We are a small turning and milling shop that makes robot grippers and sells them through automation dealers.
The dealers want a pneumatic three-jaw parallel gripper for loading round blanks into lathes.

1. **Work.** Blanks are 34 to 40 mm in diameter and at least 15 mm long, centred within 0.3 mm. Each jaw travels 8 mm. With other fingers, customers also grip inside bores, so air must drive both directions.
2. **Force.** Closing grip is 778 N in total at 6 bar, also with customers' own fingers of up to 80 mm. The heaviest workpiece is 7.93 kg. The fingers together take 1,400 N along the gripper's axis.
3. **Air.** Supply is 3 to 7 bar through two M5 side ports, with the option of feeding through the mounting face without hoses. A full stroke takes 0.1 s at most.
4. **Size.** At most 105 mm from mounting face to fingertips. The housing with its switches fits a 100 mm circle, and everything fits a 150 mm circle with the jaws open. Air fittings are extra.
5. **Mass.** At most 1 kg with fingers.
6. **Mounting.** Our adapter plate has three M6 threads equally spaced on a 70 mm circle. Two 5 mm pins sit on the same circle, each 16° outside one of two neighbouring bolts. The plate can be notched for leads.
7. **Signals.** "Open" and "part gripped" go to 24 V inputs. The second must stay off when the jaws close on nothing. Use the switches that dealers stock: inductive, 8 mm barrel, 16 mm long, 1.5 mm range.
8. **Duty.** Indoors, with dry chips and oil mist but no coolant jet. At least 400,000 cycles between greasings, done with the gripper on the robot.
9. **Volume and cost.** We need 600 a year at a works cost below €300. There is no money for moulds or dies, and our grinders reach outside faces only.

---

**What the grip demands of the air**

The hard case is 778 N with 80 mm fingers, because long fingers tilt the jaws and friction eats the force. Strength is set by 7 bar, with the supplied fingers and fresh grease in hooks and guides. I take 530 N a finger there. The 1,400 N axial load is 467 N a jaw.

At a friction of 0.1 between finger and work, 778 N holds 778 × 0.1 / 9.81 = 7.93 kg. That leaves nothing for acceleration.

**One piston, three hooks**

Three radial cylinders, one behind each jaw, would avoid a wedge. But a jaw's end reaches 50 mm from the centre when open. A piston, its stroke and a cover behind that end add about 20 mm, so the housing would break the 100 mm circle. The jaws would also need synchronising.

One central piston with a three-armed wedge moves all jaws together. Plain ramps would need springs for the return stroke. T-section arms in sloping slots push the jaws out and pull them in, which serves bore gripping too.

At 45°, 8 mm of piston would give 8 mm of jaw, but the grip would end at about 777 N, and at 760 N with the jaws nearly open. A 2:1 wedge would gain force, but needs 16 mm of piston travel. That adds 6.5 mm to the cylinder and 6.5 mm to the wedge's space, taking a 96 mm gripper to 109 mm if the fingers are to reach as far beyond the body. I choose 40° to the piston's axis, so 9.5 mm of piston gives 8 mm of jaw.

**Why the bore is 55 mm**

Closing air acts on the rod side. With a 10 mm rod, π/4 × (55² − 10²) × 0.6 = 1,378 N, or 459 N a jaw.

- Ramp friction of 0.1 adds 5.7° to the hooks' 40° and leaves 459 / tan 45.7° = 448 N.
- An 80 mm finger acts 95.5 mm above the guide floor. The hook's own pull resists about 13,200 N mm of the tilt. The rest presses the jaw's nose against the guide lips: (302.5 × 95.5 − 13,200) / 31.5 = about 498 N.
- Guide friction is then 0.1 × (459 + 2 × 498) = 145.5 N, leaving 302.5 N a jaw, or about 907 N in all.

With the jaws nearly open, less of each jaw is guided. Hooks at 45° would pass on 376 N a jaw and grip with about 760 N there, which misses the target. At 40°, guide friction takes back about 31 N of the gain, and the grip becomes 760 + 3 × (448 − 376 − 31) = 883 N.

A 50 mm bore gives 1,131 N of pull and, in proportion, 744 N of grip. That fails. The 55 mm bore has 129 N in hand on the given blanks, but only while friction stays at 0.1 or below. Hooks and guides therefore take lithium grease with MoS2.

**Jaws that run in the body itself**

Separate steel gibs would be replaceable, but add ground pieces and fitting work. For the cost aim, the jaws run in T-slots milled straight into a 7075-T6 body, hard anodised. The slots are 22 mm wide and 12.5 mm high, under lips 6 mm thick. Open jaws keep about 27 mm in the guide.

For an outward axial load, each lip carries 233 N about 3 mm from its root: 6 × 233 × 3 / (27 × 6²) = 4 MPa. With the jaws closed the load sits off centre, but the peak stays below 10 MPa. The grip's own press on the lips at the jaw's nose still has to be added to this sum, and the total checked for fatigue at the slot's corner.

The jaws are 16MnCr5, case hardened, and ground on guides and finger seat. The wedge is the same steel, in one piece with its rod. Since our wheels can't enter the hooks or their slots, both are milled to size before hardening, with 0.12 mm of play. On a 40° ramp that is 0.12 / cos 40° = 0.16 mm of backlash at a jaw.

At 7 bar a hook carries 536 / sin 40° = 834 N. With the jaws open it bears over about 5.5 mm of ramp, on two edges 1.75 mm wide, so contact pressure is 43 MPa.

**Keeping the cylinder short**

The cylinder is 21.5 mm deep: 4 mm of cover spigot, an 8 mm piston and 9.5 mm of stroke. A 6 mm wall separates it from the guides and carries the rod and its seal without a bush. All seals are bought nitrile O-rings.

Opening air enters beside the spigot, in a mouth 56.2 mm wide, so the piston ring passes the hole without touching it. Closing air goes through the dividing wall. Both galleries run on to the mounting face, where M3 plugs can be removed for hose-free feed.

The narrowest drillings are 2.5 mm. A full stroke moves 22.7 cm³; in 0.1 s that is about 46 m/s through 4.9 mm². Whether the pressure lost there, and in valve and hoses, still allows that time has to be worked out.

The 6061-T6 rear cover sees 0.7 × π/4 × 60² = 1,980 N, or 330 N for each of six M4 screws.

**Fingers for the given blanks**

The fingers close from 46 to 30 mm, so a 40 mm blank has 3 mm of room all round. They are 48 mm long and 11 mm thick, each milled in one piece from 16MnCr5 and case hardened. The case is only about 0.3 mm deep, so that the thin walls round the inner screw's counterbore keep a tough core. Smooth fingers with a friction of 0.1 would hold the heaviest work only at a standstill, so grooves 0.5 mm deep and 1.3 mm apart leave teeth across the gripping face. The teeth may mark the work.

A tongue takes the radial force and two M5 screws hold each finger down. Gripping at 7 bar pulls the inner screw with about 530 × 40 / 20.5 = 1,030 N. Tightened to 5 N m, it holds about 5 / (0.2 × 0.005) = 5,000 N.

The inner screw's counterbore leaves 1.5 mm behind the grooves. On 12 mm of work at 7 bar I estimate 200 MPa there, still to be tested.

**One signal for open, one for gripped**

Each switch looks forward at a steel vane under a jaw. The vane passes 1 mm from the switch face. The switch is on with the vane over its axis and off with the vane 1.5 mm clear.

For "gripped", 8 mm of travel less 1.5 mm at each end leaves a vane 5 mm long. It reports 33 to 43 mm, and is off both open and closed empty. "Open" is on above 45 mm and off below 42 mm.

The "gripped" target is jacked along its slot by a screw reached at the jaw's end. Its screw heads stand 58 mm from the centre as set and 64 mm at full adjustment, inside the 150 mm circle. The leads follow grooves in the body and notches in the cover to the adapter plate.

**Cutting 600 a year**

Without moulds or dies, everything is cut from bar, plate or sheet.

- The body is turned, then milled from both ends. Guides and grooves run out through the rim, so cutters enter freely. Cross holes are drilled in a jig.
- Cover and piston are turned.
- Jaws, fingers, targets and acetal sensor clamps are milled.
- The 1.5 mm stainless centre cover is laser cut.

**Getting the wedge in**

Passage plugs, dowel and rod seal go in first. The jaws are then slid in and left 7 mm beyond open. The wedge drops in from the front and rests in the slots' mouths, 4.2 mm short of its place. Each jaw is pushed in until it stops on its arm, and pressing the wedge home draws all three inward.

Piston, seals and rear cover follow from behind, then centre cover, targets, switches and fingers. For greasing, three screws release the centre cover with the gripper still on the robot.

**Check against the brief**

1. Blank range and 8 mm travel: met. Air drives both ways: met. Centring within 0.3 mm: to be tested, given the hook play.
2. Grip at 80 mm: met by calculation, with about 907 N on the given blanks and 883 N with the jaws nearly open; to be tested. Neither figure counts the O-rings' drag, which may take at most 1,378 × (1 − 778 / 883) = 164 N of the pull. The 40° hooks load jaws and fingers a fifth more than 45° ones would, which an endurance test at 7 bar has to confirm. Payload: 7.93 kg holds only at a standstill with friction of 0.1; work moved briskly should stay at 3.97 kg until a pull test of the toothed fingers on oily blanks shows a friction of at least 0.2, enough for twice the weight. Axial 1,400 N: met by calculation for that load alone, not yet shown together with the grip.
3. Side ports: met. Hose-free feed: met, once the side ports are plugged and the two joints are sealed by O-rings seated in the adapter plate. Pressure range and 0.1 s stroke: to be tested, with the check valve in line and 8 / tan 40° = 9.5 mm of piston travel.
4. Length 96 mm, housing circle 88 mm, open circle 128 mm at most: met.
5. Mass about 985 g without the check valve: to be weighed. That leaves 15 g, so a valve carried on the gripper itself is likely to break the limit. Aluminium fingers would save 3 × (56.4 − 19.4) = 111 g, but their teeth would wear. So the limit stays open: once the valve's mass is known, jaws and fingers must lose the excess, or the dealers be asked whether the valve counts.
6. Mounting: met, with 6.6 mm bolt holes and 5 mm pin holes.
7. Signals: the switching points suit the blanks, but the range isn't shown. These switches are sure only to 0.81 × 1.5 = 1.2 mm, on steel 8 mm square, and the vane is 5 × 7.4 mm. Its range has to be taken from the maker's data and confirmed with real switches. The 1 mm gap needs a feeler; at about 0.6 mm "gripped" may stay on with the jaws closed empty.
8. Greasing in place: met for hooks and guides; missed for the cylinder, which can only be greased off the robot. There, oil fed in through the M5 ports at each greasing takes over; its dose has to be found by test, and the dealers have yet to be asked whether oil will do. The interval, planned at 500,000 cycles, is to be tested in chips and mist, because the guides are open and the centre cover leaves a small gap at each open jaw.
9. Cost: not costed; that has to be done, check valve included, before release. Guides without gibs, a rod without a bush, standard O-rings and processes without moulds or dies serve it.

The 40° hooks don't lock, so a failed supply releases the work unless a check valve is fitted outside. A double pilot-operated check valve, with a vent for servicing, therefore comes in the box with each gripper. It sits at the gripper's air inlets, or at the adapter plate's with hose-free feed, and counts toward the €300.

I accept two more trade-offs. Worn guides mean a new body. With other blanks under 6 mm long, the thin finger wall wants less than 7 bar.

The model that follows leaves out the check valve, which is bought and fitted outside. Please hold back the gripper's release until hooks, toothed fingers and check valve are built and tested together, because if one of them falls short it can drop work or grip too weakly.

design.py (build123d, millimetres) builds the pieces and their assembly, and ends with product, the parts list, where each made piece names the folder of its shop programs. Its other words: bodies: what moves as one, the first standing still; joins: how the copies of a body hold; joints: a tree, each at 0 in the pose drawn; stops: copies that meet at the end of a range; couples: gears, screws, belts and cables; cables: drawn only; order: each copy with the way it comes from, and how far; show: about six seconds of the product at work; stands: false if it is held, hung or bolted down; mounted: what a wall, door or bench holds; part_of: the larger machine; carries: the load of its use; yearly: how many are made in a year; spec: the ratings, loads, sizes and flows of such a product; aside: pushed off its place meanwhile; drives: what moves each axis; tools: tool points with their payload.

FILE: design.py
"""Pneumatic three-jaw centring gripper: 55 mm piston, 40 degree wedge hooks, 8 mm stroke a jaw."""
from math import cos, radians, sin, sqrt, tan

from build123d import *


# The gripper's own frame: z runs from the joint of body and rear cover toward the fingers, x along jaw 1.
JAW_ANGLES = (0, 120, 240)
SECTOR_ANGLES = (60, 180, 300)
PORT_ANGLE = SECTOR_ANGLES[2]
STROKE = 8
RAMP_ANGLE = 40  # of the wedge's hooks, from the piston's axis
PISTON_STROKE = STROKE / tan(radians(RAMP_ANGLE))
EDGE = 0.4
CHAMFER = 0.5
LEAD_IN = 0.3
PLAY = 0.06  # running fits, of which the hard anodising takes half; each jaw is ground to its own guide

# ISO metric coarse threads
PITCH = {2.5: 0.45, 3: 0.5, 4: 0.7, 5: 0.8}
CLEARANCE = {2.5: 2.9, 3: 3.4, 4: 4.5, 5: 5.5, 6: 6.6}
CAP_HEAD = {2.5: (4.5, 2), 4: (7, 3), 5: (8.5, 4)}  # ISO 4762: head, key
SUNK_HEAD = {4: (8.96, 2.5)}  # ISO 10642: head, key
CROSS_HEAD = {3: (6.3, 3.2)}  # ISO 7046: head, cross recess
WASHER = {2.5: (2.7, 5, 0.5)}  # ISO 7092: bore, outside, thickness
THREAD_LEAD, REAM_STOCK = 0.2, 0.2
CARBIDE_POINT, HSS_POINT = 140, 118

# Body
BODY_D, BODY_H = 80, 46
BODY_R = BODY_D / 2
FACET = 11
GUIDE_Z, GUIDE_W, GUIDE_H = 27.5, 22, 12.5
GUIDE_NECK_W = 12  # clears a finger wherever its screw holes let it sit
WEDGE_WAY_D = 15
BOLT, BOLT_R = 6, 35  # the robot's adapter plate takes three ISO 4762 M6 on a 70 circle
RECESS_W, RECESS_Z = 11, 26.5
SENSOR_D, SENSOR_R, GROOVE_W = 8, 35, 8.1  # grooves for smooth 8 mm or M8 x 1 sensor barrels
GROOVE_R = SENSOR_R + (GROOVE_W - SENSOR_D) / 2
VANE_WAY_R, VANE_WAY_DEPTH = 22, 2.4  # each groove runs on in its guide's floor, for a target's vane
SEAT_Z, SEAT_H = 15, 10
CLAMP_SCREW, CLAMP_SCREW_L, CLAMP_SCREW_PITCH = 4, 8, 18
CLAMP_THREAD, CLAMP_DRILLED = 5.9, 7
SPRING_POCKET_D, SPRING_POCKET_R, SPRING_POCKET_DEPTH = 6.5, 19.5, 13

# Cylinder and its seals
BORE_D, BORE_DEPTH = 55, 21.5
BORE_LEAD, ROD_LEAD, SEAL_LEAD_L = 0.6, 0.45, 1.2  # both lead-ins start clear of the fitted ring
MOUTH_D, MOUTH_DEPTH = BORE_D + 2 * BORE_LEAD, 5.5  # the opening air enters in this wider mouth, so the piston's ring passes the hole without touching
ROD_HOLE_D = 10
ROD_RING, ROD_GROOVE_D, ROD_GROOVE_W = (9.8, 1.9), 13, 2.65  # JIS B 2401 P10, squeezed 20%
ROD_GROOVE_Z = (BORE_DEPTH + GUIDE_Z) / 2
COVER_RING, GALLERY_RING, RING_SEAT_DEPTH = (57, 1.5), (4, 1.5), 1.15  # squeezed 23%
COVER_RING_SEAT_D = COVER_RING[0] + 2 * COVER_RING[1]
GALLERY_RING_SEAT_D = GALLERY_RING[0] + 2 * GALLERY_RING[1]

# Air side: x out through the port pad, y across it
PAD_W, PAD_BLEND, PAD_FLAT_X = 27, 8, 34
PORT, PORT_Y, PORT_Z, PORT_THREAD, PORT_DRILLED = 5, 9, 11, 5, 8  # M5 x 0.8 ports; +y opens, -y closes
GALLERY_D, GALLERY_X, GALLERY_OVERRUN = 3, 33.5, 1
OPEN_PASSAGE_Z, CLOSE_PASSAGE_Z = 4, 23.5
FEED_X = 23.5  # the closing air drops through the dividing wall here
PLUG, PLUG_L, PLUG_THREAD = 3, 4, 4.8
PASSAGE_DEPTH = BODY_R - FEED_X
GALLERIES = ((PORT_Y, PORT_Z + GALLERY_OVERRUN), (-PORT_Y, CLOSE_PASSAGE_Z + GALLERY_OVERRUN))
PASSAGES = ((PORT_Y, OPEN_PASSAGE_Z), (-PORT_Y, CLOSE_PASSAGE_Z))

# Rear cover
COVER_T = 5
NOTCH_W, NOTCH_R = 10, 36
SPIGOT_D, SPIGOT_H, SPIGOT_LEAD = MOUTH_D - 0.08, 4, 1  # the lead-in also uncovers the opening passage
HEAD_POCKET_D, HEAD_POCKET_DEPTH = 12, 5.5  # room for the piston screw
COVER_SCREW, COVER_SCREW_L, COVER_SCREW_R, COVER_SCREW_SUNK = 4, 12, 34, 0.2
COVER_SCREW_ANGLES = [jaw + side * 25 for jaw in JAW_ANGLES for side in (-1, 1)]
COVER_THREAD, COVER_DRILLED = 8.5, 10
LOCATING_D, LOCATING_ANGLES = 5, (44, 196)  # 5 H7 for the adapter plate's ISO 2338 pins
DOWEL_D, DOWEL_L, DOWEL_ANGLE, DOWEL_DEPTH, DOWEL_DRILLED = 3, 8, 76, 5, 6
DOWEL_PRESS_D, DOWEL_SLIP_D = 2.98, 3.03  # reamed in the body and in the cover

# Piston
PISTON_D, PISTON_T = BORE_D - 0.1, BORE_DEPTH - SPIGOT_H - PISTON_STROKE
PISTON_HUB_D, REAR_RELIEF, FRONT_RELIEF = 22, 1, 0.5  # the hub is the stop, and air gets behind the rest
PISTON_RING, PISTON_GROOVE_D, PISTON_GROOVE_W = (50, 2.5), 50.9, 3.15  # squeezed 18%
PISTON_GROOVE_Z = (REAR_RELIEF + PISTON_T - FRONT_RELIEF) / 2
ROD_SEAT_DEPTH = 2.5
CENTRE_RING, CENTRE_RING_DEPTH = (5.5, 1), 0.78  # squeezed 22%
CENTRE_RING_SEAT_D = CENTRE_RING[0] + 2 * CENTRE_RING[1]
PISTON_SCREW, PISTON_SCREW_L, ROD_THREAD, ROD_DRILLED = 5, 12, 8, 10.5

# Wedge: z = 0 under its arms; hook sizes are measured square to the ramp
RAMP_FOOT_R = 22
WEDGE_D, WEDGE_H, WEDGE_GAP = 42, 8, 0.5
ARM_W, WEB_W, ARM_BLEND = 7.8, 3.8, 5.5
HOOK_T, LIP_T, HOOK_ROOM = 3, 3, 0.25
HOOK_PLAY = 0.12  # in thickness and width: when one jaw meets the work first, the other two slots keep the wedge within 0.1 of centre
HOOK_SLOT_W, HOOK_SLOT_H, WEB_SLOT_W = ARM_W + HOOK_PLAY, HOOK_T + HOOK_PLAY, WEB_W + 2 * HOOK_ROOM
ARM_LEAD_R = 19.8  # from here each arm's tip narrows at 45 degrees, to find its slot
ROD_D = ROD_HOLE_D - PLAY
ROD_L = GUIDE_Z + WEDGE_GAP - SPIGOT_H - PISTON_T + ROD_SEAT_DEPTH
ROD_RELIEF_D, ROD_RELIEF_W = 9.4, 1.5

# Jaw: x = 0 at its nose, z = 0 on its underside
NOSE_R, NOSE_W = 4, 12  # when closed
JAW_L, JAW_W, JAW_H = 38, GUIDE_W - PLAY, GUIDE_H - PLAY
NECK_W, FINGER_SEAT_Z = 11, 15.5
CREST_L, CREST_Z = 13, 18.2  # fills the guide's neck under the centre cover
NECK_X = 0.7  # the neck stands back from the nose's lead-in
ENTRY_W, ENTRY_X, ENTRY_Z, ENTRY_CORNER = HOOK_SLOT_W + 2 * LEAD_IN, 3.9, 14.2, 1.6  # mouth of the hook's slot
ENTRY_TRAVEL = 7  # so far beyond open, the mouths lie under the wedge's tips
UNDERCUT_H, UNDERCUT_DEPTH = 1, 0.4
KEY_X, KEY_W, KEY_DEPTH = 25, 6, 2.7
FINGER_SCREW, FINGER_SCREW_L, FINGER_SCREW_PITCH = 5, 16, 15
FINGER_THREAD, FINGER_DRILLED = 7.3, 8.6
CHANNEL_W = 10  # clears the wedge's core
SLOT_W, SLOT_H, SLOT_Z, SLOT_NECK_W = 12.4, 4, 4, 8.4
SLOT_FLOOR = SLOT_Z - SLOT_H / 2
SLOT_X = 27  # centre of the round end of the target's slot
RIB_WAY_X, RIB_WAY_DEPTH = 16, 2.1  # the slot's neck runs on inward, and takes the feather edge off the ramp's foot
LOCK_SCREW, LOCK_SCREW_L, LOCK_X = 3, 4, 34

# Finger: x = 0 in the middle of its tongue, z = 0 on its seat
FINGER_L, FINGER_T = 48, 11
GRIP_X, BACK_X, TIP_X, KNEE_Z = -14, 15, -6, 15
BEVEL, HEEL_H = 2.3, 6
TOOTH_PITCH, TOOTH_DEPTH, TOOTH_GROOVES = 1.3, 0.5, 32
TONGUE_W, TONGUE_H = KEY_W - PLAY, 2.5
OUTER_BORE_D = 9.5
INNER_BORE_D = 9  # leaves 1.5 behind the grooves of the gripping face and 1 at each side
FINGER_BORES = ((-FINGER_SCREW_PITCH / 2, INNER_BORE_D), (FINGER_SCREW_PITCH / 2, OUTER_BORE_D))
FINGER_BORE_Z = 10

# Centre cover
PLATE_T, PLATE_R, PLATE_ARM_W = 1.5, 27, 13.5
PLATE_WAIST, PLATE_CORNER = 12.6, 0.8
PLATE_SCREW, PLATE_SCREW_L, PLATE_SCREW_R, PLATE_HOLE_D = 3, 6, 11, 4.4

# Sensor clamp: z = 0 on the sensor's axis
CLAMP_L, CLAMP_W, CLAMP_H, CLAMP_CORNER = 28, 9.8, 6.5, 1
CLAMP_BORE_D, CLAMP_BORE_Z = 8, 3.2
CLAMP_GAP = 0.12  # drawn unloaded: the screws pull both feet onto the seat, and the bridge springs over the sensor
SENSOR_L, SENSOR_GAP, LEAD_D = 16, 1, 3  # the gap is set with a feeler: much closer, and "gripped" stays on with the jaws closed empty

# Targets: x = 0 at the centre of the slide's round end, z = 0 on the jaw's underside
TARGET_W, TARGET_T, RIB_T = 12.2, 3.8, 1.8
VANE_L, VANE_W, VANE_CORNER, VANE_PROUD = 5, 7.4, 2.4, 2  # only the vane comes within the sensor's range

# Open target, deep in the slot of jaw 3
OPEN_L, OPEN_VANE_X, OPEN_RIB_X, OPEN_CORNER = 6, -7.5, 1, 2.5
OPEN_SCREW_L, OPEN_SCREW_AT = 3, (3.5, 3.1)  # beside the finger screw's hole, and outside the clamp when open
OPEN_SETTING = 1.5  # out from the slot's end, of 0 to 5

# Target of jaw 1 and its block
TARGET_L, TARGET_VANE_X = JAW_L - SLOT_X, -1
TARGET_SETTING = 1  # out from the slot's end, of 0 to 6.5
ADJUSTER_L, ADJUSTER_Z, ADJUSTER_WAY_D, ADJUSTER_WAY_DEPTH = 16, 3.4, 3.2, 8
BLOCK_W, BLOCK_H, BLOCK_T, BLOCK_CORNER = 14, 6.5, 4, 1
BLOCK_SCREW, BLOCK_SCREW_L, BLOCK_SCREW_PITCH = 2.5, 8, 8
BLOCK_HOLES = [(-BLOCK_SCREW_PITCH / 2, 0), (0, ADJUSTER_Z - SLOT_Z), (BLOCK_SCREW_PITCH / 2, 0)]
TARGET_THREAD, TARGET_DRILLED = 4.8, 5.8

# As drawn the jaws are open.
PISTON_Z = SPIGOT_H + PISTON_STROKE
WEDGE_Z = GUIDE_Z + WEDGE_GAP + PISTON_STROKE
JAW_R, JAW_Z = NOSE_R + STROKE, GUIDE_Z + PLAY / 2
FINGERTIP_Z = JAW_Z + FINGER_SEAT_Z + FINGER_L
GRIP_R, GRIP_Z = JAW_R + KEY_X + GRIP_X, FINGERTIP_Z - 8  # the fingers close from 46 to 30 across

ON_BASE = (Align.CENTER, Align.CENTER, Align.MIN)
OUTWARD = (Align.MIN, Align.CENTER)
BELOW = (Align.CENTER, Align.MAX)
TO_REAR = Rot(180, 0, 0)


def turned(angle, x, y=0):
    """The point x, y of a frame that is turned by angle about the centre line."""
    c, s = cos(radians(angle)), sin(radians(angle))
    return x * c - y * s, x * s + y * c


def facing(angle, x, y, z):
    """That point at height z, with its own z pointing outward and its own x across."""
    return Location(Plane((*turned(angle, x, y), z), x_dir=(*turned(angle, 0, 1), 0), z_dir=(*turned(angle, 1), 0)))


def ramp_section(x, z):
    """The plane across a ramp whose foot is at x, z: its y points out of the ramp, its z runs up it."""
    return Plane((x, 0, z), x_dir=(0, -1, 0), z_dir=(-sin(radians(RAMP_ANGLE)), 0, cos(radians(RAMP_ANGLE))))


WEDGE_RAMP = ramp_section(RAMP_FOOT_R, 0)
JAW_RAMP = ramp_section(RAMP_FOOT_R - NOSE_R, GUIDE_Z + WEDGE_GAP - JAW_Z)


def tap_drill(size):
    return round(size - PITCH[size], 2)


def point_length(d, point=CARBIDE_POINT):
    return d / 2 / tan(radians(point / 2))


class Revolved(BasePartObject):
    """A solid of revolution about z, from the corners (radius, z) of its half section."""

    def __init__(self, *corners, mode=Mode.ADD):
        section = Face(Wire.make_polygon([(r, 0, z) for r, z in corners]))
        super().__init__(Solid.revolve(section, 360, Axis.Z), mode=mode)


class DrilledHole(Revolved):
    """A blind hole along -z that ends in the drill's point."""

    def __init__(self, d, depth):
        super().__init__((0, 0), (d / 2, 0), (d / 2, -depth), (0, -depth - point_length(d)), mode=Mode.SUBTRACT)


class TappedHole(Revolved):
    """A tapped hole along -z: lead-in, thread at its major diameter, and the tap drill's hole beyond."""

    def __init__(self, size, thread, drilled=None, point=CARBIDE_POINT):
        r, core = size / 2, tap_drill(size)
        end = [(0, -thread)]
        if drilled:
            end = [(core / 2, -thread), (core / 2, -drilled), (0, -drilled - point_length(core, point))]
        super().__init__((0, 0), (r + THREAD_LEAD, 0), (r, -THREAD_LEAD), (r, -thread), *end, mode=Mode.SUBTRACT)


def rim_slot(centre, width):
    """A round-ended slot along x that opens through the rim, with the rim's two edges broken."""
    half = width / 2
    mouth = sqrt(BODY_R**2 - half**2) - CHAMFER
    with BuildSketch() as slot:
        with BuildLine():
            Polyline((centre, -half), (mouth, -half), (mouth + 3, -half - 3), (mouth + 3, half + 3), (mouth, half), (centre, half))
            ThreePointArc((centre, half), (centre - half, 0), (centre, -half))
        make_face()
    return slot.sketch


def barrel_outline():
    """The round body with its port pad."""
    with BuildSketch() as outline:
        Circle(BODY_R)
        flank = BODY_R - PAD_FLAT_X
        pad = [(PAD_FLAT_X, -PAD_W / 2 - flank), (BODY_R, -PAD_W / 2), (BODY_R, PAD_W / 2), (PAD_FLAT_X, PAD_W / 2 + flank)]
        Polygon(*[turned(PORT_ANGLE, x, y) for x, y in pad], align=None)
        outward = Vector(*turned(PORT_ANGLE, 1))
        fillet([v for v in outline.vertices() if PAD_FLAT_X < Vector(v).dot(outward) < BODY_R - 1], PAD_BLEND)
    return outline.sketch


def make_body():
    with BuildPart() as body:
        extrude(barrel_outline(), BODY_H)
        ends = body.faces().sort_by(Axis.Z)
        chamfer(ends[0].edges() + ends[-1].edges(), EDGE)

        # Cylinder with the cover ring's seat, wider mouth, rod hole and rod ring groove
        bore, mouth, rod, seat = BORE_D / 2, MOUTH_D / 2, ROD_HOLE_D / 2, COVER_RING_SEAT_D / 2
        Revolved((0, 0), (seat, 0), (seat, RING_SEAT_DEPTH), (mouth + LEAD_IN, RING_SEAT_DEPTH), (mouth, RING_SEAT_DEPTH + LEAD_IN),
               (mouth, MOUTH_DEPTH), (bore, MOUTH_DEPTH + SEAL_LEAD_L),
               (bore, BORE_DEPTH), (rod, BORE_DEPTH), (rod, GUIDE_Z - LEAD_IN), (rod + LEAD_IN, GUIDE_Z),
               (WEDGE_WAY_D / 2, GUIDE_Z), (WEDGE_WAY_D / 2, BODY_H), (0, BODY_H), mode=Mode.SUBTRACT)
        with Locations((0, 0, ROD_GROOVE_Z)):
            Cylinder(ROD_GROOVE_D / 2, ROD_GROOVE_W, mode=Mode.SUBTRACT)

        # T-slot guides with lead-ins at their mouths, and the vanes' ways in their floors
        for centre, width, height in ((0, GUIDE_W, GUIDE_H), (0, GUIDE_NECK_W, BODY_H - GUIDE_Z), (VANE_WAY_R, GROOVE_W, -VANE_WAY_DEPTH)):
            slot = rim_slot(centre, width)
            with BuildSketch(Plane.XY.offset(GUIDE_Z)):
                with PolarLocations(0, 3):
                    add(slot)
            extrude(amount=height, mode=Mode.SUBTRACT)

        # Facets, bolt recesses, and the flat in front of the port pad
        for angle in SECTOR_ANGLES:
            with BuildSketch(Plane.XZ.rotated((0, 0, angle))):
                Polygon((BODY_R - FACET, BODY_H), (BODY_R + 1, BODY_H - FACET - 1), (BODY_R + 1, BODY_H), align=None)
            extrude(amount=BODY_R, both=True, mode=Mode.SUBTRACT)
        with Locations(facing(PORT_ANGLE, PAD_FLAT_X, 0, RECESS_Z)):
            Box(BODY_D, BODY_H, FACET, align=(Align.CENTER, Align.MIN, Align.MIN), mode=Mode.SUBTRACT)
        recess = rim_slot(BOLT_R, RECESS_W)
        with BuildSketch(Plane.XY.offset(RECESS_Z)):
            with PolarLocations(0, 3, SECTOR_ANGLES[0]):
                add(recess)
        extrude(amount=BODY_H, mode=Mode.SUBTRACT)
        with PolarLocations(BOLT_R, 3, SECTOR_ANGLES[0]):
            Hole(CLEARANCE[BOLT] / 2)

        # Sensor grooves and clamp seats
        groove = rim_slot(GROOVE_R, GROOVE_W)
        with BuildSketch():
            with PolarLocations(0, 3):
                add(groove)
        extrude(amount=GUIDE_Z, mode=Mode.SUBTRACT)
        with Locations(*[facing(angle, SENSOR_R, 0, SEAT_Z) for angle in JAW_ANGLES]):
            Box(BODY_R, SEAT_H, BODY_R, align=ON_BASE, mode=Mode.SUBTRACT)
            with GridLocations(CLAMP_SCREW_PITCH, 0, 2, 1):
                TappedHole(CLAMP_SCREW, CLAMP_THREAD, CLAMP_DRILLED, HSS_POINT)

        # Jaw face: the centre cover's screws and the spring pockets
        with Locations((0, 0, BODY_H)):
            with PolarLocations(PLATE_SCREW_R, 3, SECTOR_ANGLES[0]):
                CounterSinkHole(PLATE_SCREW / 2, PLATE_SCREW / 2 + CHAMFER, BODY_H - GUIDE_Z - GUIDE_H, 90)
            with PolarLocations(SPRING_POCKET_R, 3, SECTOR_ANGLES[0]):
                DrilledHole(SPRING_POCKET_D, SPRING_POCKET_DEPTH)

        # Rear face: the cover's screws and dowel
        with Locations(*[Pos(*turned(angle, COVER_SCREW_R)) * TO_REAR for angle in COVER_SCREW_ANGLES]):
            TappedHole(COVER_SCREW, COVER_THREAD, COVER_DRILLED)
        with Locations(Pos(*turned(DOWEL_ANGLE, BOLT_R)) * TO_REAR):
            DrilledHole(DOWEL_D - REAM_STOCK, DOWEL_DRILLED)
            CounterSinkHole(DOWEL_PRESS_D / 2, DOWEL_D / 2 + LEAD_IN, DOWEL_DEPTH, 90)

        # Air: each port meets a gallery, and a plugged passage leads from that to one end of the cylinder
        for y, depth in GALLERIES:
            with Locations(Pos(*turned(PORT_ANGLE, GALLERY_X, y)) * TO_REAR):
                DrilledHole(GALLERY_D, depth)
                Hole(GALLERY_RING_SEAT_D / 2, RING_SEAT_DEPTH)
        for y, z in PASSAGES:
            with Locations(facing(PORT_ANGLE, BODY_R, y, PORT_Z)):
                TappedHole(PORT, PORT_THREAD, PORT_DRILLED, HSS_POINT)
            with Locations(facing(PORT_ANGLE, BODY_R, y, z)):
                TappedHole(PLUG, PLUG_THREAD, PASSAGE_DEPTH, HSS_POINT)
        with Locations(Pos(*turned(PORT_ANGLE, FEED_X, -PORT_Y)) * TO_REAR):
            DrilledHole(GALLERY_D, CLOSE_PASSAGE_Z + GALLERY_OVERRUN)
    return body.part


def make_rear_cover():
    spigot, pocket, floor = SPIGOT_D / 2, HEAD_POCKET_D / 2, SPIGOT_H - HEAD_POCKET_DEPTH
    notch = rim_slot(NOTCH_R, NOTCH_W)
    with BuildPart() as cover:
        Revolved((0, -COVER_T), (BODY_R - EDGE, -COVER_T), (BODY_R, EDGE - COVER_T), (BODY_R, -EDGE), (BODY_R - EDGE, 0), (spigot, 0),
               (spigot, SPIGOT_H - SPIGOT_LEAD), (spigot - SPIGOT_LEAD, SPIGOT_H), (pocket, SPIGOT_H), (pocket, floor), (0, floor))
        with BuildSketch():
            with PolarLocations(0, 3):
                add(notch)
        extrude(amount=-COVER_T, mode=Mode.SUBTRACT)
        with PolarLocations(BOLT_R, 3, SECTOR_ANGLES[0]):
            Hole(CLEARANCE[BOLT] / 2)
        with Locations(turned(DOWEL_ANGLE, BOLT_R)):
            Hole(DOWEL_SLIP_D / 2)

        # Mounting face: sunk screws, locating holes and the two ports for hose-free feed
        outside = Pos(0, 0, -COVER_T) * TO_REAR
        with Locations(*[Pos(*turned(angle, COVER_SCREW_R)) * outside for angle in COVER_SCREW_ANGLES]):
            CounterSinkHole(CLEARANCE[COVER_SCREW] / 2, SUNK_HEAD[COVER_SCREW][0] / 2 + COVER_SCREW_SUNK, COVER_T, 90)
        with Locations(*[Pos(*turned(angle, BOLT_R)) * outside for angle in LOCATING_ANGLES]):
            CounterSinkHole(LOCATING_D / 2, LOCATING_D / 2 + EDGE, COVER_T, 90)
        with Locations(*[Pos(*turned(PORT_ANGLE, GALLERY_X, y)) * outside for y, _ in GALLERIES]):
            TappedHole(PLUG, COVER_T)
    return cover.part


def make_piston():
    rim, hub, seat, front = PISTON_D / 2, PISTON_HUB_D / 2, ROD_HOLE_D / 2, PISTON_T - FRONT_RELIEF
    floor = PISTON_T - ROD_SEAT_DEPTH
    with BuildPart() as piston:
        Revolved((0, 0), (hub, 0), (hub + REAR_RELIEF, REAR_RELIEF), (rim - EDGE, REAR_RELIEF), (rim, REAR_RELIEF + EDGE),
               (rim, front - EDGE), (rim - EDGE, front), (hub + FRONT_RELIEF, front), (hub, PISTON_T),
               (seat + LEAD_IN, PISTON_T), (seat, PISTON_T - LEAD_IN), (seat, floor), (0, floor))
        with BuildSketch(Plane.XZ):
            with Locations((PISTON_GROOVE_D / 2, PISTON_GROOVE_Z)):
                Rectangle(rim, PISTON_GROOVE_W, align=OUTWARD)
        revolve(axis=Axis.Z, mode=Mode.SUBTRACT)
        with Locations((0, 0, floor)):
            CounterBoreHole(CLEARANCE[PISTON_SCREW] / 2, CENTRE_RING_SEAT_D / 2, CENTRE_RING_DEPTH)
    return piston.part


def wedge_star():
    """The wedge's three arms with their narrowed tips, drawn on past its rim."""
    with BuildSketch() as star:
        with PolarLocations(0, 3):
            Rectangle(RAMP_FOOT_R, ARM_W, align=OUTWARD)
        fillet(star.vertices().sort_by_distance((0, 0, 0))[:3], ARM_BLEND)
        chamfer(star.vertices().sort_by_distance((0, 0, 0))[-6:], RAMP_FOOT_R - ARM_LEAD_R)
    return star.sketch


def make_wedge():
    rod, relief = ROD_D / 2, ROD_RELIEF_D / 2
    with BuildPart() as wedge:
        extrude(wedge_star(), WEDGE_H)
        Cylinder(WEDGE_D / 2, WEDGE_H, align=ON_BASE, mode=Mode.INTERSECT)

        # Each arm: the ramp on its back, and a groove in each flank that leaves a T
        for angle in JAW_ANGLES:
            with BuildSketch(Plane(Rot(0, 0, angle) * WEDGE_RAMP.location)):
                Rectangle(2 * ARM_W, WEDGE_H, align=(Align.CENTER, Align.MIN))
                with Locations((0, -HOOK_T)):
                    with GridLocations(WEB_W + ARM_W, 0, 2, 1):
                        Rectangle(ARM_W, LIP_T + HOOK_ROOM, align=BELOW)
            extrude(amount=WEDGE_D, both=True, mode=Mode.SUBTRACT)

        Revolved((0, 0), (relief, 0), (relief, -ROD_RELIEF_W), (rod, -ROD_RELIEF_W), (rod, SEAL_LEAD_L - ROD_L), (rod - ROD_LEAD, -ROD_L), (0, -ROD_L))
        with Locations(Pos(0, 0, -ROD_L) * TO_REAR):
            TappedHole(PISTON_SCREW, ROD_THREAD, ROD_DRILLED)
    return wedge.part


def jaw_plan(width=JAW_W):
    """The jaw's corners; its nose is pointed at 120 degrees so that the three close on each other."""
    cheek = (width - NOSE_W) / 2 * tan(radians(30))
    return [(0, -NOSE_W / 2), (cheek, -width / 2), (JAW_L, -width / 2), (JAW_L, width / 2), (cheek, width / 2), (0, NOSE_W / 2)]


def make_jaw():
    with BuildPart() as jaw:
        # Slide: the chamfers of its long edges run round the nose as lead-ins
        with BuildSketch():
            Polygon(*jaw_plan(), align=None)
        extrude(amount=JAW_H)
        chamfer(jaw.edges().filter_by(Plane.XY).sort_by(Axis.X)[:-2], CHAMFER)
        with BuildSketch():
            with Locations((JAW_L, -JAW_W / 2), (JAW_L, JAW_W / 2)):
                RegularPolygon(EDGE, 4)
        extrude(amount=JAW_H, mode=Mode.SUBTRACT)

        # Neck
        with BuildSketch(Plane.YZ.offset(NECK_X)):
            Rectangle(NECK_W, CREST_Z, align=(Align.CENTER, Align.MIN))
            with Locations((-NECK_W / 2, JAW_H), (NECK_W / 2, JAW_H)):  # square grinding undercuts
                Rectangle(2 * UNDERCUT_DEPTH, UNDERCUT_H, align=(Align.CENTER, Align.MIN), mode=Mode.SUBTRACT)
        extrude(amount=JAW_L - NECK_X)

        # Finger seat with its cross slot
        with Locations((CREST_L, 0, FINGER_SEAT_Z)):
            Box(JAW_L, JAW_W, CREST_Z, align=(Align.MIN, Align.CENTER, Align.MIN), mode=Mode.SUBTRACT)
        with Locations((KEY_X, 0, FINGER_SEAT_Z - KEY_DEPTH)):
            Box(KEY_W, JAW_W, KEY_DEPTH, align=ON_BASE, mode=Mode.SUBTRACT)
        outer_land = jaw.faces().filter_by(Axis.Z).group_by(Axis.Z)[-2].sort_by(Axis.X)[-1]
        chamfer(outer_land.edges().filter_by(Axis.X), EDGE)
        with Locations((KEY_X - FINGER_SCREW_PITCH / 2, 0, FINGER_SEAT_Z)):
            TappedHole(FINGER_SCREW, FINGER_THREAD, FINGER_DRILLED)
        with Locations((KEY_X + FINGER_SCREW_PITCH / 2, 0, FINGER_SEAT_Z)):
            TappedHole(FINGER_SCREW, FINGER_SEAT_Z - SLOT_Z)

        # Sloping T-slot for the wedge's arm
        with BuildSketch(JAW_RAMP):
            with Locations((0, HOOK_PLAY / 2)):
                Rectangle(HOOK_SLOT_W, HOOK_SLOT_H, align=BELOW)
            Rectangle(WEB_SLOT_W, JAW_L, align=BELOW)
            with Locations((0, -HOOK_T - LIP_T)):
                Rectangle(CHANNEL_W, JAW_L, align=BELOW)
        extrude(amount=JAW_L, both=True, mode=Mode.SUBTRACT)

        # The mouth chamfers the ramp 0.5 as a lead-in and ends the lips flat; the wedge rests on its floor until the jaws are pushed in
        with BuildSketch(Plane.XY.offset(ENTRY_Z)):
            RectangleRounded(2 * ENTRY_X, ENTRY_W, ENTRY_CORNER)
        extrude(amount=CREST_Z, mode=Mode.SUBTRACT)

        # T-slot for a sensor target, and a hole for a set screw from each side
        for x, width, z, height in ((RIB_WAY_X, SLOT_NECK_W, 0, RIB_WAY_DEPTH), (SLOT_X, SLOT_W, SLOT_FLOOR, SLOT_H)):
            with BuildSketch(Plane.XY.offset(z)):
                SlotCenterPoint((JAW_L, 0), (x, 0), width)
            extrude(amount=height, mode=Mode.SUBTRACT)
        with Locations(*[Pos(LOCK_X, side * JAW_W / 2, SLOT_Z) * Rot(-90 * side, 0, 0) for side in (-1, 1)]):
            TappedHole(LOCK_SCREW, JAW_W / 3)
    return jaw.part


def finger_plan():
    """The finger's corners, with bevels beside its gripping face and broken edges behind."""
    half = FINGER_T / 2
    side = [(BACK_X, half - EDGE), (BACK_X - EDGE, half), (GRIP_X + BEVEL, half), (GRIP_X, half - BEVEL)]
    return side + [(x, -y) for x, y in reversed(side)]


def make_finger():
    with BuildPart() as finger:
        with BuildSketch():
            Polygon(*finger_plan(), align=None)
        extrude(amount=FINGER_L)

        # Sloping back, the heel that clears the jaw's crest, and the grooves between the teeth
        with BuildSketch(Plane.XZ):
            Polygon((BACK_X, KNEE_Z), (BACK_X, FINGER_L), (TIP_X, FINGER_L), align=None)
            with Locations((GRIP_X, 0)):
                Rectangle(BEVEL, HEEL_H, align=(Align.MIN, Align.MIN))
            with Locations((GRIP_X, (HEEL_H + FINGER_L) / 2)):
                with GridLocations(0, TOOTH_PITCH, 1, TOOTH_GROOVES):
                    RegularPolygon(TOOTH_DEPTH, 4)
        extrude(amount=FINGER_T, both=True, mode=Mode.SUBTRACT)

        # Broken edges along the slope
        with BuildSketch(Plane((BACK_X, 0, KNEE_Z), x_dir=(0, 1, 0), z_dir=(TIP_X - BACK_X, 0, FINGER_L - KNEE_Z))):
            with GridLocations(FINGER_T, 0, 2, 1):
                RegularPolygon(EDGE, 4)
        extrude(amount=FINGER_L, both=True, mode=Mode.SUBTRACT)

        Box(TONGUE_W, FINGER_T, TONGUE_H, align=(Align.CENTER, Align.CENTER, Align.MAX))
        chamfer(finger.faces().sort_by(Axis.Z)[0].edges().filter_by(Axis.Y), EDGE)
        for x, bore in FINGER_BORES:
            with Locations((x, 0, FINGER_L)):
                CounterBoreHole(CLEARANCE[FINGER_SCREW] / 2, bore / 2, FINGER_L - FINGER_BORE_Z)
    return finger.part


def plate_outline():
    """Three round-ended arms between the jaws, joined by straight edges across the guides."""
    with BuildSketch() as outline:
        with PolarLocations(0, 3, SECTOR_ANGLES[0]):
            Rectangle(BODY_R, PLATE_ARM_W, align=OUTWARD)
        RegularPolygon(PLATE_WAIST, 3, major_radius=False, rotation=SECTOR_ANGLES[0])
        Circle(PLATE_R, mode=Mode.INTERSECT)
        fillet(outline.vertices(), PLATE_CORNER)
    return outline.sketch


def make_centre_cover():
    with BuildPart() as plate:
        extrude(plate_outline(), PLATE_T)
        with Locations((0, 0, PLATE_T)):
            with PolarLocations(PLATE_SCREW_R, 3, SECTOR_ANGLES[0]):
                CounterSinkHole(PLATE_HOLE_D / 2, CROSS_HEAD[PLATE_SCREW][0] / 2, counter_sink_angle=90)
            with PolarLocations(SPRING_POCKET_R, 3, SECTOR_ANGLES[0]):
                Hole(SPRING_POCKET_D / 2)
    return plate.part


def make_sensor_clamp():
    with BuildPart() as clamp:
        with BuildSketch(Plane.XY.offset(CLAMP_GAP)):
            RectangleRounded(CLAMP_L, CLAMP_W, CLAMP_CORNER)
        extrude(amount=CLAMP_H - CLAMP_GAP)
        chamfer(clamp.faces().sort_by(Axis.Z)[-1].edges(), CHAMFER)
        Cylinder(SENSOR_D / 2, SEAT_H, rotation=(90, 0, 0), mode=Mode.SUBTRACT)  # saddle
        with Locations((0, 0, CLAMP_H)):
            with GridLocations(CLAMP_SCREW_PITCH, 0, 2, 1):
                CounterBoreHole(CLEARANCE[CLAMP_SCREW] / 2, CLAMP_BORE_D / 2, CLAMP_H - CLAMP_BORE_Z)
    return clamp.part


def slide_plan(start, end, corner):
    """Round at its inner end like the slot, and cut off square where that would stand beyond start."""
    with BuildSketch() as plan:
        Rectangle(end, TARGET_W, align=OUTWARD)
        fillet(plan.vertices().group_by(Axis.X)[-1], corner)
        with BuildLine():
            nose = CenterArc((0, 0), TARGET_W / 2, 90, 180)
            Line(nose @ 1, nose @ 0)
        make_face()
        split(bisect_by=Plane.YZ.offset(start))
    return plan.sketch


def rib_plan(start, end):
    with BuildSketch() as plan:
        with Locations((start, 0)):
            RectangleRounded(end - start, VANE_W, VANE_CORNER, align=OUTWARD)
    return plan.sketch


def target_plans(length, corner, vane_x, rib_end):
    """The outlines of slide, rib and vane."""
    start = vane_x - VANE_L / 2
    return slide_plan(start, length, corner), rib_plan(start, rib_end), rib_plan(start, start + VANE_L)


TARGET_PLANS = target_plans(TARGET_L, EDGE, TARGET_VANE_X, TARGET_L)
OPEN_PLANS = target_plans(OPEN_L, OPEN_CORNER, OPEN_VANE_X, OPEN_RIB_X)


def target_blank(slide, rib, vane):
    """A slide for the jaw's T-slot, a rib in the slot's neck, and on that the vane that passes over the sensor."""
    with BuildPart() as blank:
        for plan, z, height in ((slide, SLOT_FLOOR, TARGET_T), (slide & rib, RIB_T, SLOT_FLOOR - RIB_T), (rib, 0, RIB_T), (vane, -VANE_PROUD, VANE_PROUD)):
            with BuildSketch(Plane.XY.offset(z)):
                add(plan)
            extrude(amount=height)
    return blank.part


def make_target():
    """Reports the grip. The screw in its nose bears on the end of the jaw's slot and jacks it outward; the jaw's two set screws lock it."""
    blank = target_blank(*TARGET_PLANS)
    with BuildPart() as target:
        add(blank)
        with Locations(facing(0, TARGET_L, 0, SLOT_Z)):
            with GridLocations(BLOCK_SCREW_PITCH, 0, 2, 1):
                TappedHole(BLOCK_SCREW, TARGET_THREAD, TARGET_DRILLED, HSS_POINT)
        with Locations(facing(0, TARGET_L, 0, ADJUSTER_Z)):
            CounterBoreHole(LOCK_SCREW / 2, ADJUSTER_WAY_D / 2, ADJUSTER_WAY_DEPTH)
    return target.part


def make_open_target():
    """Reports the release. Its own set screw bears on the slot's roof and presses it onto the lips."""
    blank = target_blank(*OPEN_PLANS)
    with BuildPart() as target:
        add(blank)
        with Locations((*OPEN_SCREW_AT, SLOT_FLOOR + TARGET_T)):
            TappedHole(LOCK_SCREW, TARGET_T)
    return target.part


def make_target_block():
    """The target's grip, and its inner stop on the jaw's end. A key reaches the adjusting screw through the middle hole."""
    with BuildPart() as block:
        with BuildSketch():
            RectangleRounded(BLOCK_W, BLOCK_H, BLOCK_CORNER)
        extrude(amount=BLOCK_T)
        with Locations(*BLOCK_HOLES):
            Hole(CLEARANCE[BLOCK_SCREW] / 2)
    return block.part


def make_cap_screw(size, length):
    head, key = CAP_HEAD[size]
    r, edge = size / 2, size / 10
    with BuildPart() as screw:
        Revolved((0, -length), (r - edge, -length), (r, edge - length), (r, 0), (head / 2, 0), (head / 2, size - edge), (head / 2 - edge, size), (0, size))
        with BuildSketch(Plane.XY.offset(size)):
            RegularPolygon(key / 2, 6, major_radius=False)
        extrude(amount=-0.55 * size, mode=Mode.SUBTRACT)
    return screw.part


def make_sunk_screw(size, length):
    head, key = SUNK_HEAD[size]
    r, edge = size / 2, size / 10
    with BuildPart() as screw:
        Revolved((0, -length), (r - edge, -length), (r, edge - length), (r, r - head / 2), (head / 2, 0), (0, 0))
        with BuildSketch():
            RegularPolygon(key / 2, 6, major_radius=False)
        extrude(amount=-0.44 * size, mode=Mode.SUBTRACT)
    return screw.part


def make_cross_screw(size, length):
    head, cross = CROSS_HEAD[size]
    r, edge = size / 2, size / 10
    with BuildPart() as screw:
        Revolved((0, -length), (r - edge, -length), (r, edge - length), (r, r - head / 2), (head / 2, 0), (0, 0))
        for plane in (Plane.XZ, Plane.YZ):
            with BuildSketch(plane):
                Polygon((cross / 2, 0), (-cross / 2, 0), (-cross / 5, -0.6 * size), (cross / 5, -0.6 * size), align=None)
            extrude(amount=cross / 8, both=True, mode=Mode.SUBTRACT)
    return screw.part


def make_washer(size):
    bore, outside, thickness = WASHER[size]
    with BuildPart() as washer:
        Cylinder(outside / 2, thickness, align=ON_BASE)
        Hole(bore / 2)
    return washer.part


def make_set_screw(size, length):
    r, edge = size / 2, 0.12 * size
    with BuildPart() as screw:
        Revolved((0, -length), (r - edge, -length), (r, edge - length), (r, 0), (0, 0))
        with BuildSketch():
            RegularPolygon(size / 4, 6, major_radius=False)
        extrude(amount=-0.4 * length, mode=Mode.SUBTRACT)
    return screw.part


def make_dowel():
    with BuildPart() as dowel:
        Cylinder(DOWEL_D / 2, DOWEL_L, align=ON_BASE)
        chamfer(dowel.edges().filter_by(GeomType.CIRCLE), DOWEL_D / 10)
    return dowel.part


def make_ring(bore, cord):
    with BuildPart() as ring:
        Torus((bore + cord) / 2, cord / 2)
    return ring.part


def make_sensor():
    """A short inductive switch; its sensing face is at z = 0."""
    with BuildPart() as sensor:
        Cylinder(SENSOR_D / 2, SENSOR_L, align=(Align.CENTER, Align.CENTER, Align.MAX))
        chamfer(sensor.edges().filter_by(GeomType.CIRCLE), EDGE)
    return sensor.part


HANG = Location((0, 0, FINGERTIP_Z), (180, 0, -90))
JAWS = [HANG * Rot(0, 0, angle) * Pos(JAW_R, 0, JAW_Z) for angle in JAW_ANGLES]
FINGERS = [jaw * Pos(KEY_X, 0, FINGER_SEAT_Z) for jaw in JAWS]
TARGET = JAWS[0] * Pos(SLOT_X + TARGET_SETTING, 0, 0)
BLOCK = TARGET * facing(0, TARGET_L, 0, SLOT_Z)
BLOCK_SCREWS = [BLOCK * Pos(side * BLOCK_SCREW_PITCH / 2, 0, BLOCK_T) for side in (-1, 1)]
OPEN_TARGET = JAWS[2] * Pos(SLOT_X + OPEN_SETTING, 0, 0)

# A sensor is on while a vane lies over its axis, and off with the vane 1.5 clear of it; each switching point is set by moving that target along its jaw.
# "Gripped", jaw 1: as set, on from 43 down to 33 across, and off both open and closed empty; it can be set to start anywhere from 45 to 32.
# "Open", jaw 3: as set, on above 45 across and off below 42; it can be set to stay on down to 38.
SENSORS = [(angle, JAW_Z - VANE_PROUD - SENSOR_GAP) for angle in (JAW_ANGLES[0], JAW_ANGLES[2])]
CLAMPS = [HANG * facing(angle, SENSOR_R, 0, SEAT_Z) for angle, _ in SENSORS]


def point(angle, x, y, z):
    """A point of the gripper's frame, as it hangs."""
    return [round(v, 3) for v in (HANG * Pos(*turned(angle, x, y), z)).position]


def way(angle):
    """The outward direction at that angle, as it hangs."""
    return [round(sin(radians(angle)), 6), round(cos(radians(angle)), 6), 0]


def copies(name, *numbers):
    return [f"{name}-{n}" for n in numbers]


def o_ring(bore, cord):
    return {"bought": f"ORING {bore}x{cord}", "material": "rubber NBR", "finish": "black rubber"}

if __name__ == "__main__":
    jaw, finger, clamp, sensor = make_jaw(), make_finger(), make_sensor_clamp(), make_sensor()
    finger_screw = make_cap_screw(FINGER_SCREW, FINGER_SCREW_L)
    clamp_screw = make_cap_screw(CLAMP_SCREW, CLAMP_SCREW_L)
    block_screw, washer = make_cap_screw(BLOCK_SCREW, BLOCK_SCREW_L), make_washer(BLOCK_SCREW)
    cover_screw = make_sunk_screw(COVER_SCREW, COVER_SCREW_L)
    plate_screw = make_cross_screw(PLATE_SCREW, PLATE_SCREW_L)
    plug, set_screw = make_set_screw(PLUG, PLUG_L), make_set_screw(LOCK_SCREW, LOCK_SCREW_L)
    gallery_ring = make_ring(*GALLERY_RING)
    assembly = Compound(children=[
        HANG * make_body(),  # Body-1
        HANG * make_rear_cover(),  # Rear cover-1
        HANG * Pos(0, 0, BODY_H) * make_centre_cover(),  # Centre cover-1
        HANG * Pos(0, 0, PISTON_Z) * make_piston(),  # Piston-1
        HANG * Pos(0, 0, WEDGE_Z) * make_wedge(),  # Wedge-1
        *[place * jaw for place in JAWS],  # Jaw
        *[place * finger for place in FINGERS],  # Finger
        *[place * clamp for place in CLAMPS],  # Sensor clamp
        TARGET * make_target(),  # Target-1
        BLOCK * make_target_block(),  # Target block-1
        OPEN_TARGET * make_open_target(),  # Open target-1
        *[HANG * Pos(*turned(angle, SENSOR_R), z) * sensor for angle, z in SENSORS],  # Proximity sensor
        HANG * Pos(0, 0, PISTON_Z + PISTON_GROOVE_Z) * make_ring(*PISTON_RING),  # Piston seal-1
        HANG * Pos(0, 0, ROD_GROOVE_Z) * make_ring(*ROD_RING),  # Rod seal-1
        HANG * Pos(0, 0, WEDGE_Z - ROD_L - CENTRE_RING_DEPTH / 2) * make_ring(*CENTRE_RING),  # Centre seal-1
        HANG * Pos(0, 0, RING_SEAT_DEPTH / 2) * make_ring(*COVER_RING),  # Cover seal-1
        *[HANG * Pos(*turned(PORT_ANGLE, GALLERY_X, y), RING_SEAT_DEPTH / 2) * gallery_ring for y, _ in GALLERIES],  # Gallery seal
        HANG * Pos(*turned(DOWEL_ANGLE, BOLT_R), DOWEL_DEPTH - DOWEL_L) * make_dowel(),  # Dowel-1
        HANG * Pos(0, 0, PISTON_Z) * TO_REAR * make_cap_screw(PISTON_SCREW, PISTON_SCREW_L),  # Piston screw-1
        *[HANG * Pos(*turned(angle, COVER_SCREW_R), COVER_SCREW_SUNK - COVER_T) * TO_REAR * cover_screw for angle in COVER_SCREW_ANGLES],  # Rear cover screw
        *[HANG * Pos(*turned(angle, PLATE_SCREW_R), BODY_H + PLATE_T) * plate_screw for angle in SECTOR_ANGLES],  # Centre cover screw
        *[place * Pos(side * FINGER_SCREW_PITCH / 2, 0, FINGER_BORE_Z) * finger_screw for place in FINGERS for side in (-1, 1)],  # Finger screw
        *[place * Pos(side * CLAMP_SCREW_PITCH / 2, 0, CLAMP_BORE_Z) * clamp_screw for place in CLAMPS for side in (-1, 1)],  # Clamp screw
        *[place * washer for place in BLOCK_SCREWS],  # Target washer
        *[place * Pos(0, 0, WASHER[BLOCK_SCREW][2]) * block_screw for place in BLOCK_SCREWS],  # Target screw
        JAWS[0] * facing(0, SLOT_X - TARGET_W / 2 + ADJUSTER_L, 0, ADJUSTER_Z) * make_set_screw(LOCK_SCREW, ADJUSTER_L),  # Adjusting screw-1
        *[JAWS[0] * Pos(LOCK_X, 0, SLOT_Z) * Rot(90 * side, 0, 0) * Pos(0, 0, TARGET_W / 2 + LOCK_SCREW_L) * set_screw for side in (-1, 1)],  # Lock screw
        OPEN_TARGET * Pos(*OPEN_SCREW_AT, SLOT_FLOOR + SLOT_H - OPEN_SCREW_L) * TO_REAR * make_set_screw(LOCK_SCREW, OPEN_SCREW_L),  # Open target screw-1
        *[HANG * facing(PORT_ANGLE, BODY_R, y, z) * plug for y, z in PASSAGES],  # Passage plug
        *[HANG * Pos(*turned(PORT_ANGLE, GALLERY_X, y), CHAMFER - COVER_T) * TO_REAR * plug for y, _ in GALLERIES],  # Rear port plug
    ])

REAR, FRONT = [0, 0, 1], [0, 0, -1]
NUMBERED_JAWS = list(enumerate(JAW_ANGLES, 1))
TARGET_SET = ["Target-1", "Target block-1", "Adjusting screw-1", *copies("Target washer", 1, 2), *copies("Target screw", 1, 2), *copies("Lock screw", 1, 2)]
CARRIED = {1: TARGET_SET, 2: [], 3: ["Open target-1", "Open target screw-1"]}

product = {
    "name": "Pneumatic three-jaw centring gripper, size 55",
    "yearly": 600,
    "pieces": {
        "Body": {"folder": "body", "material": "aluminium 7075-T6", "finish": "#666761 anodised aluminium"},
        "Rear cover": {"folder": "rear_cover", "material": "aluminium 6061-T6", "finish": "#454641 anodised aluminium"},
        "Centre cover": {"folder": "centre_cover", "material": "stainless steel 304", "finish": "stainless steel"},
        "Piston": {"folder": "piston", "material": "aluminium 7075-T6", "finish": "anodised aluminium"},
        "Wedge": {"folder": "wedge", "material": "case-hardening steel 16MnCr5", "finish": "steel"},
        "Jaw": {"folder": "jaw", "material": "case-hardening steel 16MnCr5", "finish": "#b8b7b0 ground steel"},
        "Finger": {"folder": "finger", "material": "case-hardening steel 16MnCr5", "finish": "blackened steel"},
        "Sensor clamp": {"folder": "sensor_clamp", "material": "acetal (POM)", "finish": "#1a1a1b plastic"},
        "Target": {"folder": "target", "material": "free-cutting steel 11SMnPb30", "finish": "blackened steel"},
        "Target block": {"folder": "target_block", "material": "free-cutting steel 11SMnPb30", "finish": "blackened steel"},
        "Open target": {"folder": "open_target", "material": "free-cutting steel 11SMnPb30", "finish": "blackened steel"},
        "Proximity sensor": {"bought": "inductive proximity sensor 8 x 16, smooth barrel, flush, 1.5 mm range, PNP, 24 V 10 mA", "finish": "black plastic", "grams": 4},
        "Piston seal": o_ring(*PISTON_RING),
        "Rod seal": o_ring(*ROD_RING),
        "Centre seal": o_ring(*CENTRE_RING),
        "Cover seal": o_ring(*COVER_RING),
        "Gallery seal": o_ring(*GALLERY_RING),
        "Dowel": {"bought": f"ISO2338 {DOWEL_D}x{DOWEL_L}"},
        # All screws are set in threadlocker. Piston screw 4 N m, finger screws 5, clamp screws 0.3.
        "Piston screw": {"bought": f"ISO4762 M{PISTON_SCREW}x{PISTON_SCREW_L}", "finish": "blackened steel"},
        "Rear cover screw": {"bought": f"ISO10642 M{COVER_SCREW}x{COVER_SCREW_L}", "finish": "stainless steel"},
        "Centre cover screw": {"bought": f"countersunk screw with cross recess, ISO 7046 M{PLATE_SCREW}x{PLATE_SCREW_L}", "material": "stainless steel 304", "finish": "stainless steel",
                               "threads": [{"male": True, "d": PLATE_SCREW, "pitch": PITCH[PLATE_SCREW],
                                            "from": [0, 0, (PLATE_SCREW - CROSS_HEAD[PLATE_SCREW][0]) / 2], "to": [0, 0, -PLATE_SCREW_L]}]},
        "Finger screw": {"bought": f"ISO4762 M{FINGER_SCREW}x{FINGER_SCREW_L}", "finish": "blackened steel"},
        "Clamp screw": {"bought": f"ISO4762 M{CLAMP_SCREW}x{CLAMP_SCREW_L}", "finish": "stainless steel"},
        "Target screw": {"bought": f"ISO4762 M{BLOCK_SCREW}x{BLOCK_SCREW_L}", "finish": "stainless steel"},
        "Target washer": {"bought": f"small washer, ISO 7092 M{BLOCK_SCREW}", "material": "stainless steel 304", "finish": "stainless steel"},
        "Adjusting screw": {"bought": f"ISO4026 M{LOCK_SCREW}x{ADJUSTER_L}", "finish": "blackened steel"},
        "Open target screw": {"bought": f"ISO4026 M{LOCK_SCREW}x{OPEN_SCREW_L}", "finish": "blackened steel"},
        "Lock screw": {"bought": f"ISO4026 M{LOCK_SCREW}x{LOCK_SCREW_L}", "finish": "blackened steel"},
        "Passage plug": {"bought": f"ISO4026 M{PLUG}x{PLUG_L}", "finish": "stainless steel"},
        "Rear port plug": {"bought": f"ISO4026 M{PLUG}x{PLUG_L}", "finish": "stainless steel"},
    },
    "bodies": {
        "housing": ["Body-1"],
        "piston": ["Piston-1", "Wedge-1", "Piston screw-1", "Piston seal-1", "Centre seal-1"],
        **{f"jaw {n}": [f"Jaw-{n}", f"Finger-{n}", *copies("Finger screw", 2 * n - 1, 2 * n), *CARRIED[n]] for n, _ in NUMBERED_JAWS},
    },
    "joins": [
        ["Dowel-1", "Body-1", "press"],
        # Anaerobic thread sealant locks and seals the plugs, and a key still undoes them
        *[[plug, "Body-1", "glue"] for plug in copies("Passage plug", 1, 2)],
        *[[plug, "Rear cover-1", "glue"] for plug in copies("Rear port plug", 1, 2)],
    ],
    "joints": [
        {"name": "grip", "type": "slide", "on": "housing", "moves": "piston", "at": point(0, 0, 0, ROD_GROOVE_Z), "axis": REAR, "range": [0, PISTON_STROKE]},
        *[{"name": f"jaw {n}", "type": "slide", "on": "housing", "moves": f"jaw {n}", "at": point(angle, JAW_R + JAW_L / 2, 0, GUIDE_Z + GUIDE_H / 2),
           "axis": way(angle + 180), "range": [0, STROKE]} for n, angle in NUMBERED_JAWS],
    ],
    # Sliding wedge hooks, given as a ratio. They don't lock themselves: the air holds the grip
    "couples": [{"follows": f"jaw {n}", "drive": "grip", "ratio": STROKE / PISTON_STROKE, "between": [f"Jaw-{n}", "Wedge-1"]} for n, _ in NUMBERED_JAWS],
    "stops": [
        {"joint": "grip", "at": 0, "between": ["Piston-1", "Body-1"]},
        {"joint": "grip", "at": PISTON_STROKE, "between": ["Piston-1", "Rear cover-1"]},
    ],
    # The piston's pull before friction: rated at 6 bar, peak at 7.
    # The rated grip needs a friction of 0.1 or less. Hooks and guides take lithium grease with MoS2 (DIN 51825 KPF2K-30),
    # renewed under the centre cover and on the open jaws every 500,000 cycles; bore and seals take plain lithium grease (K2K-30), and later oil through the M5 ports.
    "drives": [{"joint": "grip", "by": ["Body-1", "Piston-1"], "rated": 1378, "peak": 1608, "speed": 200, "brake": False}],
    "tools": [{"on": "Finger-1", "at": point(0, GRIP_R, 0, GRIP_Z), "payload_kg": 7.93}],  # all three fingers share it
    # Air: 3 to 7 bar from the cell's 5/2 valve, through the check valve that comes in the box, to the two M5 ports; the cell's stop circuit acts on the 5/2 valve.
    # 24 V rail: from the robot's tool I/O, 10 mA a sensor. Each three-wire lead carries +24 V, 0 V and its signal.
    # Lead 1: "gripped" to tool input 1. Lead 2: "open" to tool input 2.
    # The leads run on through notches in the user's adapter plate, and are drawn only as far as the mounting face
    "cables": [
        {"d": LEAD_D, "finish": "black rubber",
         "through": [["housing", point(angle, SENSOR_R, 0, z - SENSOR_L), REAR], ["housing", point(angle, SENSOR_R, 0, -COVER_T), REAR]]}
        for angle, z in SENSORS
    ],
    "order": [
        {"put": ["Body-1"]},
        {"put": copies("Passage plug", 1, 2), "from": way(PORT_ANGLE), "travel": 10},
        {"put": ["Dowel-1"], "from": REAR, "travel": 10},
        {"put": ["Rod seal-1"], "from": REAR, "travel": 30},  # folded to pass the rod hole
        *[{"put": [f"Jaw-{n}"], "from": way(angle), "travel": 35} for n, angle in NUMBERED_JAWS],
        # With the jaws standing out, the wedge goes straight in, through its seal, and rests in the three mouths 4.2 short of its place.
        # Each jaw in turn is pushed in until its ramp stops on the arm. Pressing the wedge home then draws all three along, which the step leaves out
        {"put": ["Wedge-1"], "from": FRONT, "travel": 35, "aside": {f"Jaw-{n}": [ENTRY_TRAVEL * v for v in way(angle)] for n, angle in NUMBERED_JAWS}},
        {"group": "piston", "steps": [
            {"put": ["Piston-1"]},
            {"put": ["Piston seal-1"], "from": FRONT, "travel": 10},  # stretched over the rim
            {"put": ["Centre seal-1"], "from": FRONT, "travel": 10},
        ]},
        {"put": ["@piston"], "from": REAR, "travel": 30},
        {"put": ["Piston screw-1"], "from": REAR, "travel": 35},
        {"put": ["Cover seal-1", *copies("Gallery seal", 1, 2)], "from": REAR, "travel": 10},
        {"put": ["Rear cover-1"], "from": REAR, "travel": 15},
        {"put": [*copies("Rear cover screw", *range(1, 7)), *copies("Rear port plug", 1, 2)], "from": REAR, "travel": 20},
        {"put": ["Centre cover-1"], "from": FRONT, "travel": 10},
        {"put": copies("Centre cover screw", 1, 2, 3), "from": FRONT, "travel": 12},
        {"group": "target", "steps": [
            {"put": ["Target-1"]},
            {"put": ["Adjusting screw-1"], "from": way(0), "travel": 25},
            {"put": ["Target block-1"], "from": way(0), "travel": 10},
            {"put": copies("Target washer", 1, 2), "from": way(0), "travel": 10},
            {"put": copies("Target screw", 1, 2), "from": way(0), "travel": 12},
        ]},
        {"put": ["@target"], "from": way(0), "travel": 20},
        {"put": ["Lock screw-1"], "from": way(90), "travel": 10},
        {"put": ["Lock screw-2"], "from": way(-90), "travel": 10},
        {"group": "open target", "steps": [
            {"put": ["Open target-1"]},
            {"put": ["Open target screw-1"], "from": REAR, "travel": 10},
        ]},
        {"put": ["@open target"], "from": way(JAW_ANGLES[2]), "travel": 25},
        *[{"put": pieces, "from": way(angle), "travel": 25} for n, (angle, _) in enumerate(SENSORS, 1)
          for pieces in ([f"Proximity sensor-{n}"], [f"Sensor clamp-{n}"], copies("Clamp screw", 2 * n - 1, 2 * n))],
        {"put": copies("Finger", 1, 2, 3), "from": FRONT, "travel": 15},
        {"put": copies("Finger screw", *range(1, 7)), "from": FRONT, "travel": 60},
    ],
    "show": [
        {"move": {"grip": PISTON_STROKE}, "seconds": 1.3},
        {"move": {"grip": 0}, "seconds": 1.3},
        {"move": {"grip": 6.5}, "seconds": 1},
        {"move": {"grip": 6.5}, "seconds": 1.4},
        {"move": {"grip": 0}, "seconds": 1},
    ],
    "carries": [{"on": copies("Finger", 1, 2, 3), "newtons": 1400}],  # the permitted axial load
    "stands": False,
    "mounted": ["Rear cover-1", "Body-1"],  # the user's three bolts clamp both to the adapter plate
    "part_of": "robot arm",
    "spec": {
        "grams": 985,
        "volts": 24,
        "mates": [["Rear cover-1", f"PCD {2 * BOLT_R}"], ["Body-1", f"M{PORT}"]],
        "work": [{"drive": "grip", "by": "fluid", "out": "jaw 1", "travel": STROKE, "newtons": 778, "rated": 1378}],
        "loads": [  # the highest supply pressure, and the grip that it gives on these fingers when freshly greased
            {"in": "Body-1", "bar": 7},
            *[{"on": f"Finger-{n}", "newtons": 530, "way": way(angle), "at": point(angle, GRIP_R, 0, GRIP_Z)} for n, angle in NUMBERED_JAWS],
        ],
        "flows": [
            {"of": "air", "bar": 7, "bore": 2, "open": {"grip": PISTON_STROKE / 2}, "in": point(PORT_ANGLE, BODY_R - PORT_THREAD / 2, y, PORT_Z), "out": point(PORT_ANGLE, 20, y, z)}
            for y, z in ((PORT_Y, SPIGOT_H + 2), (-PORT_Y, BORE_DEPTH - 2))
        ],
    },
}
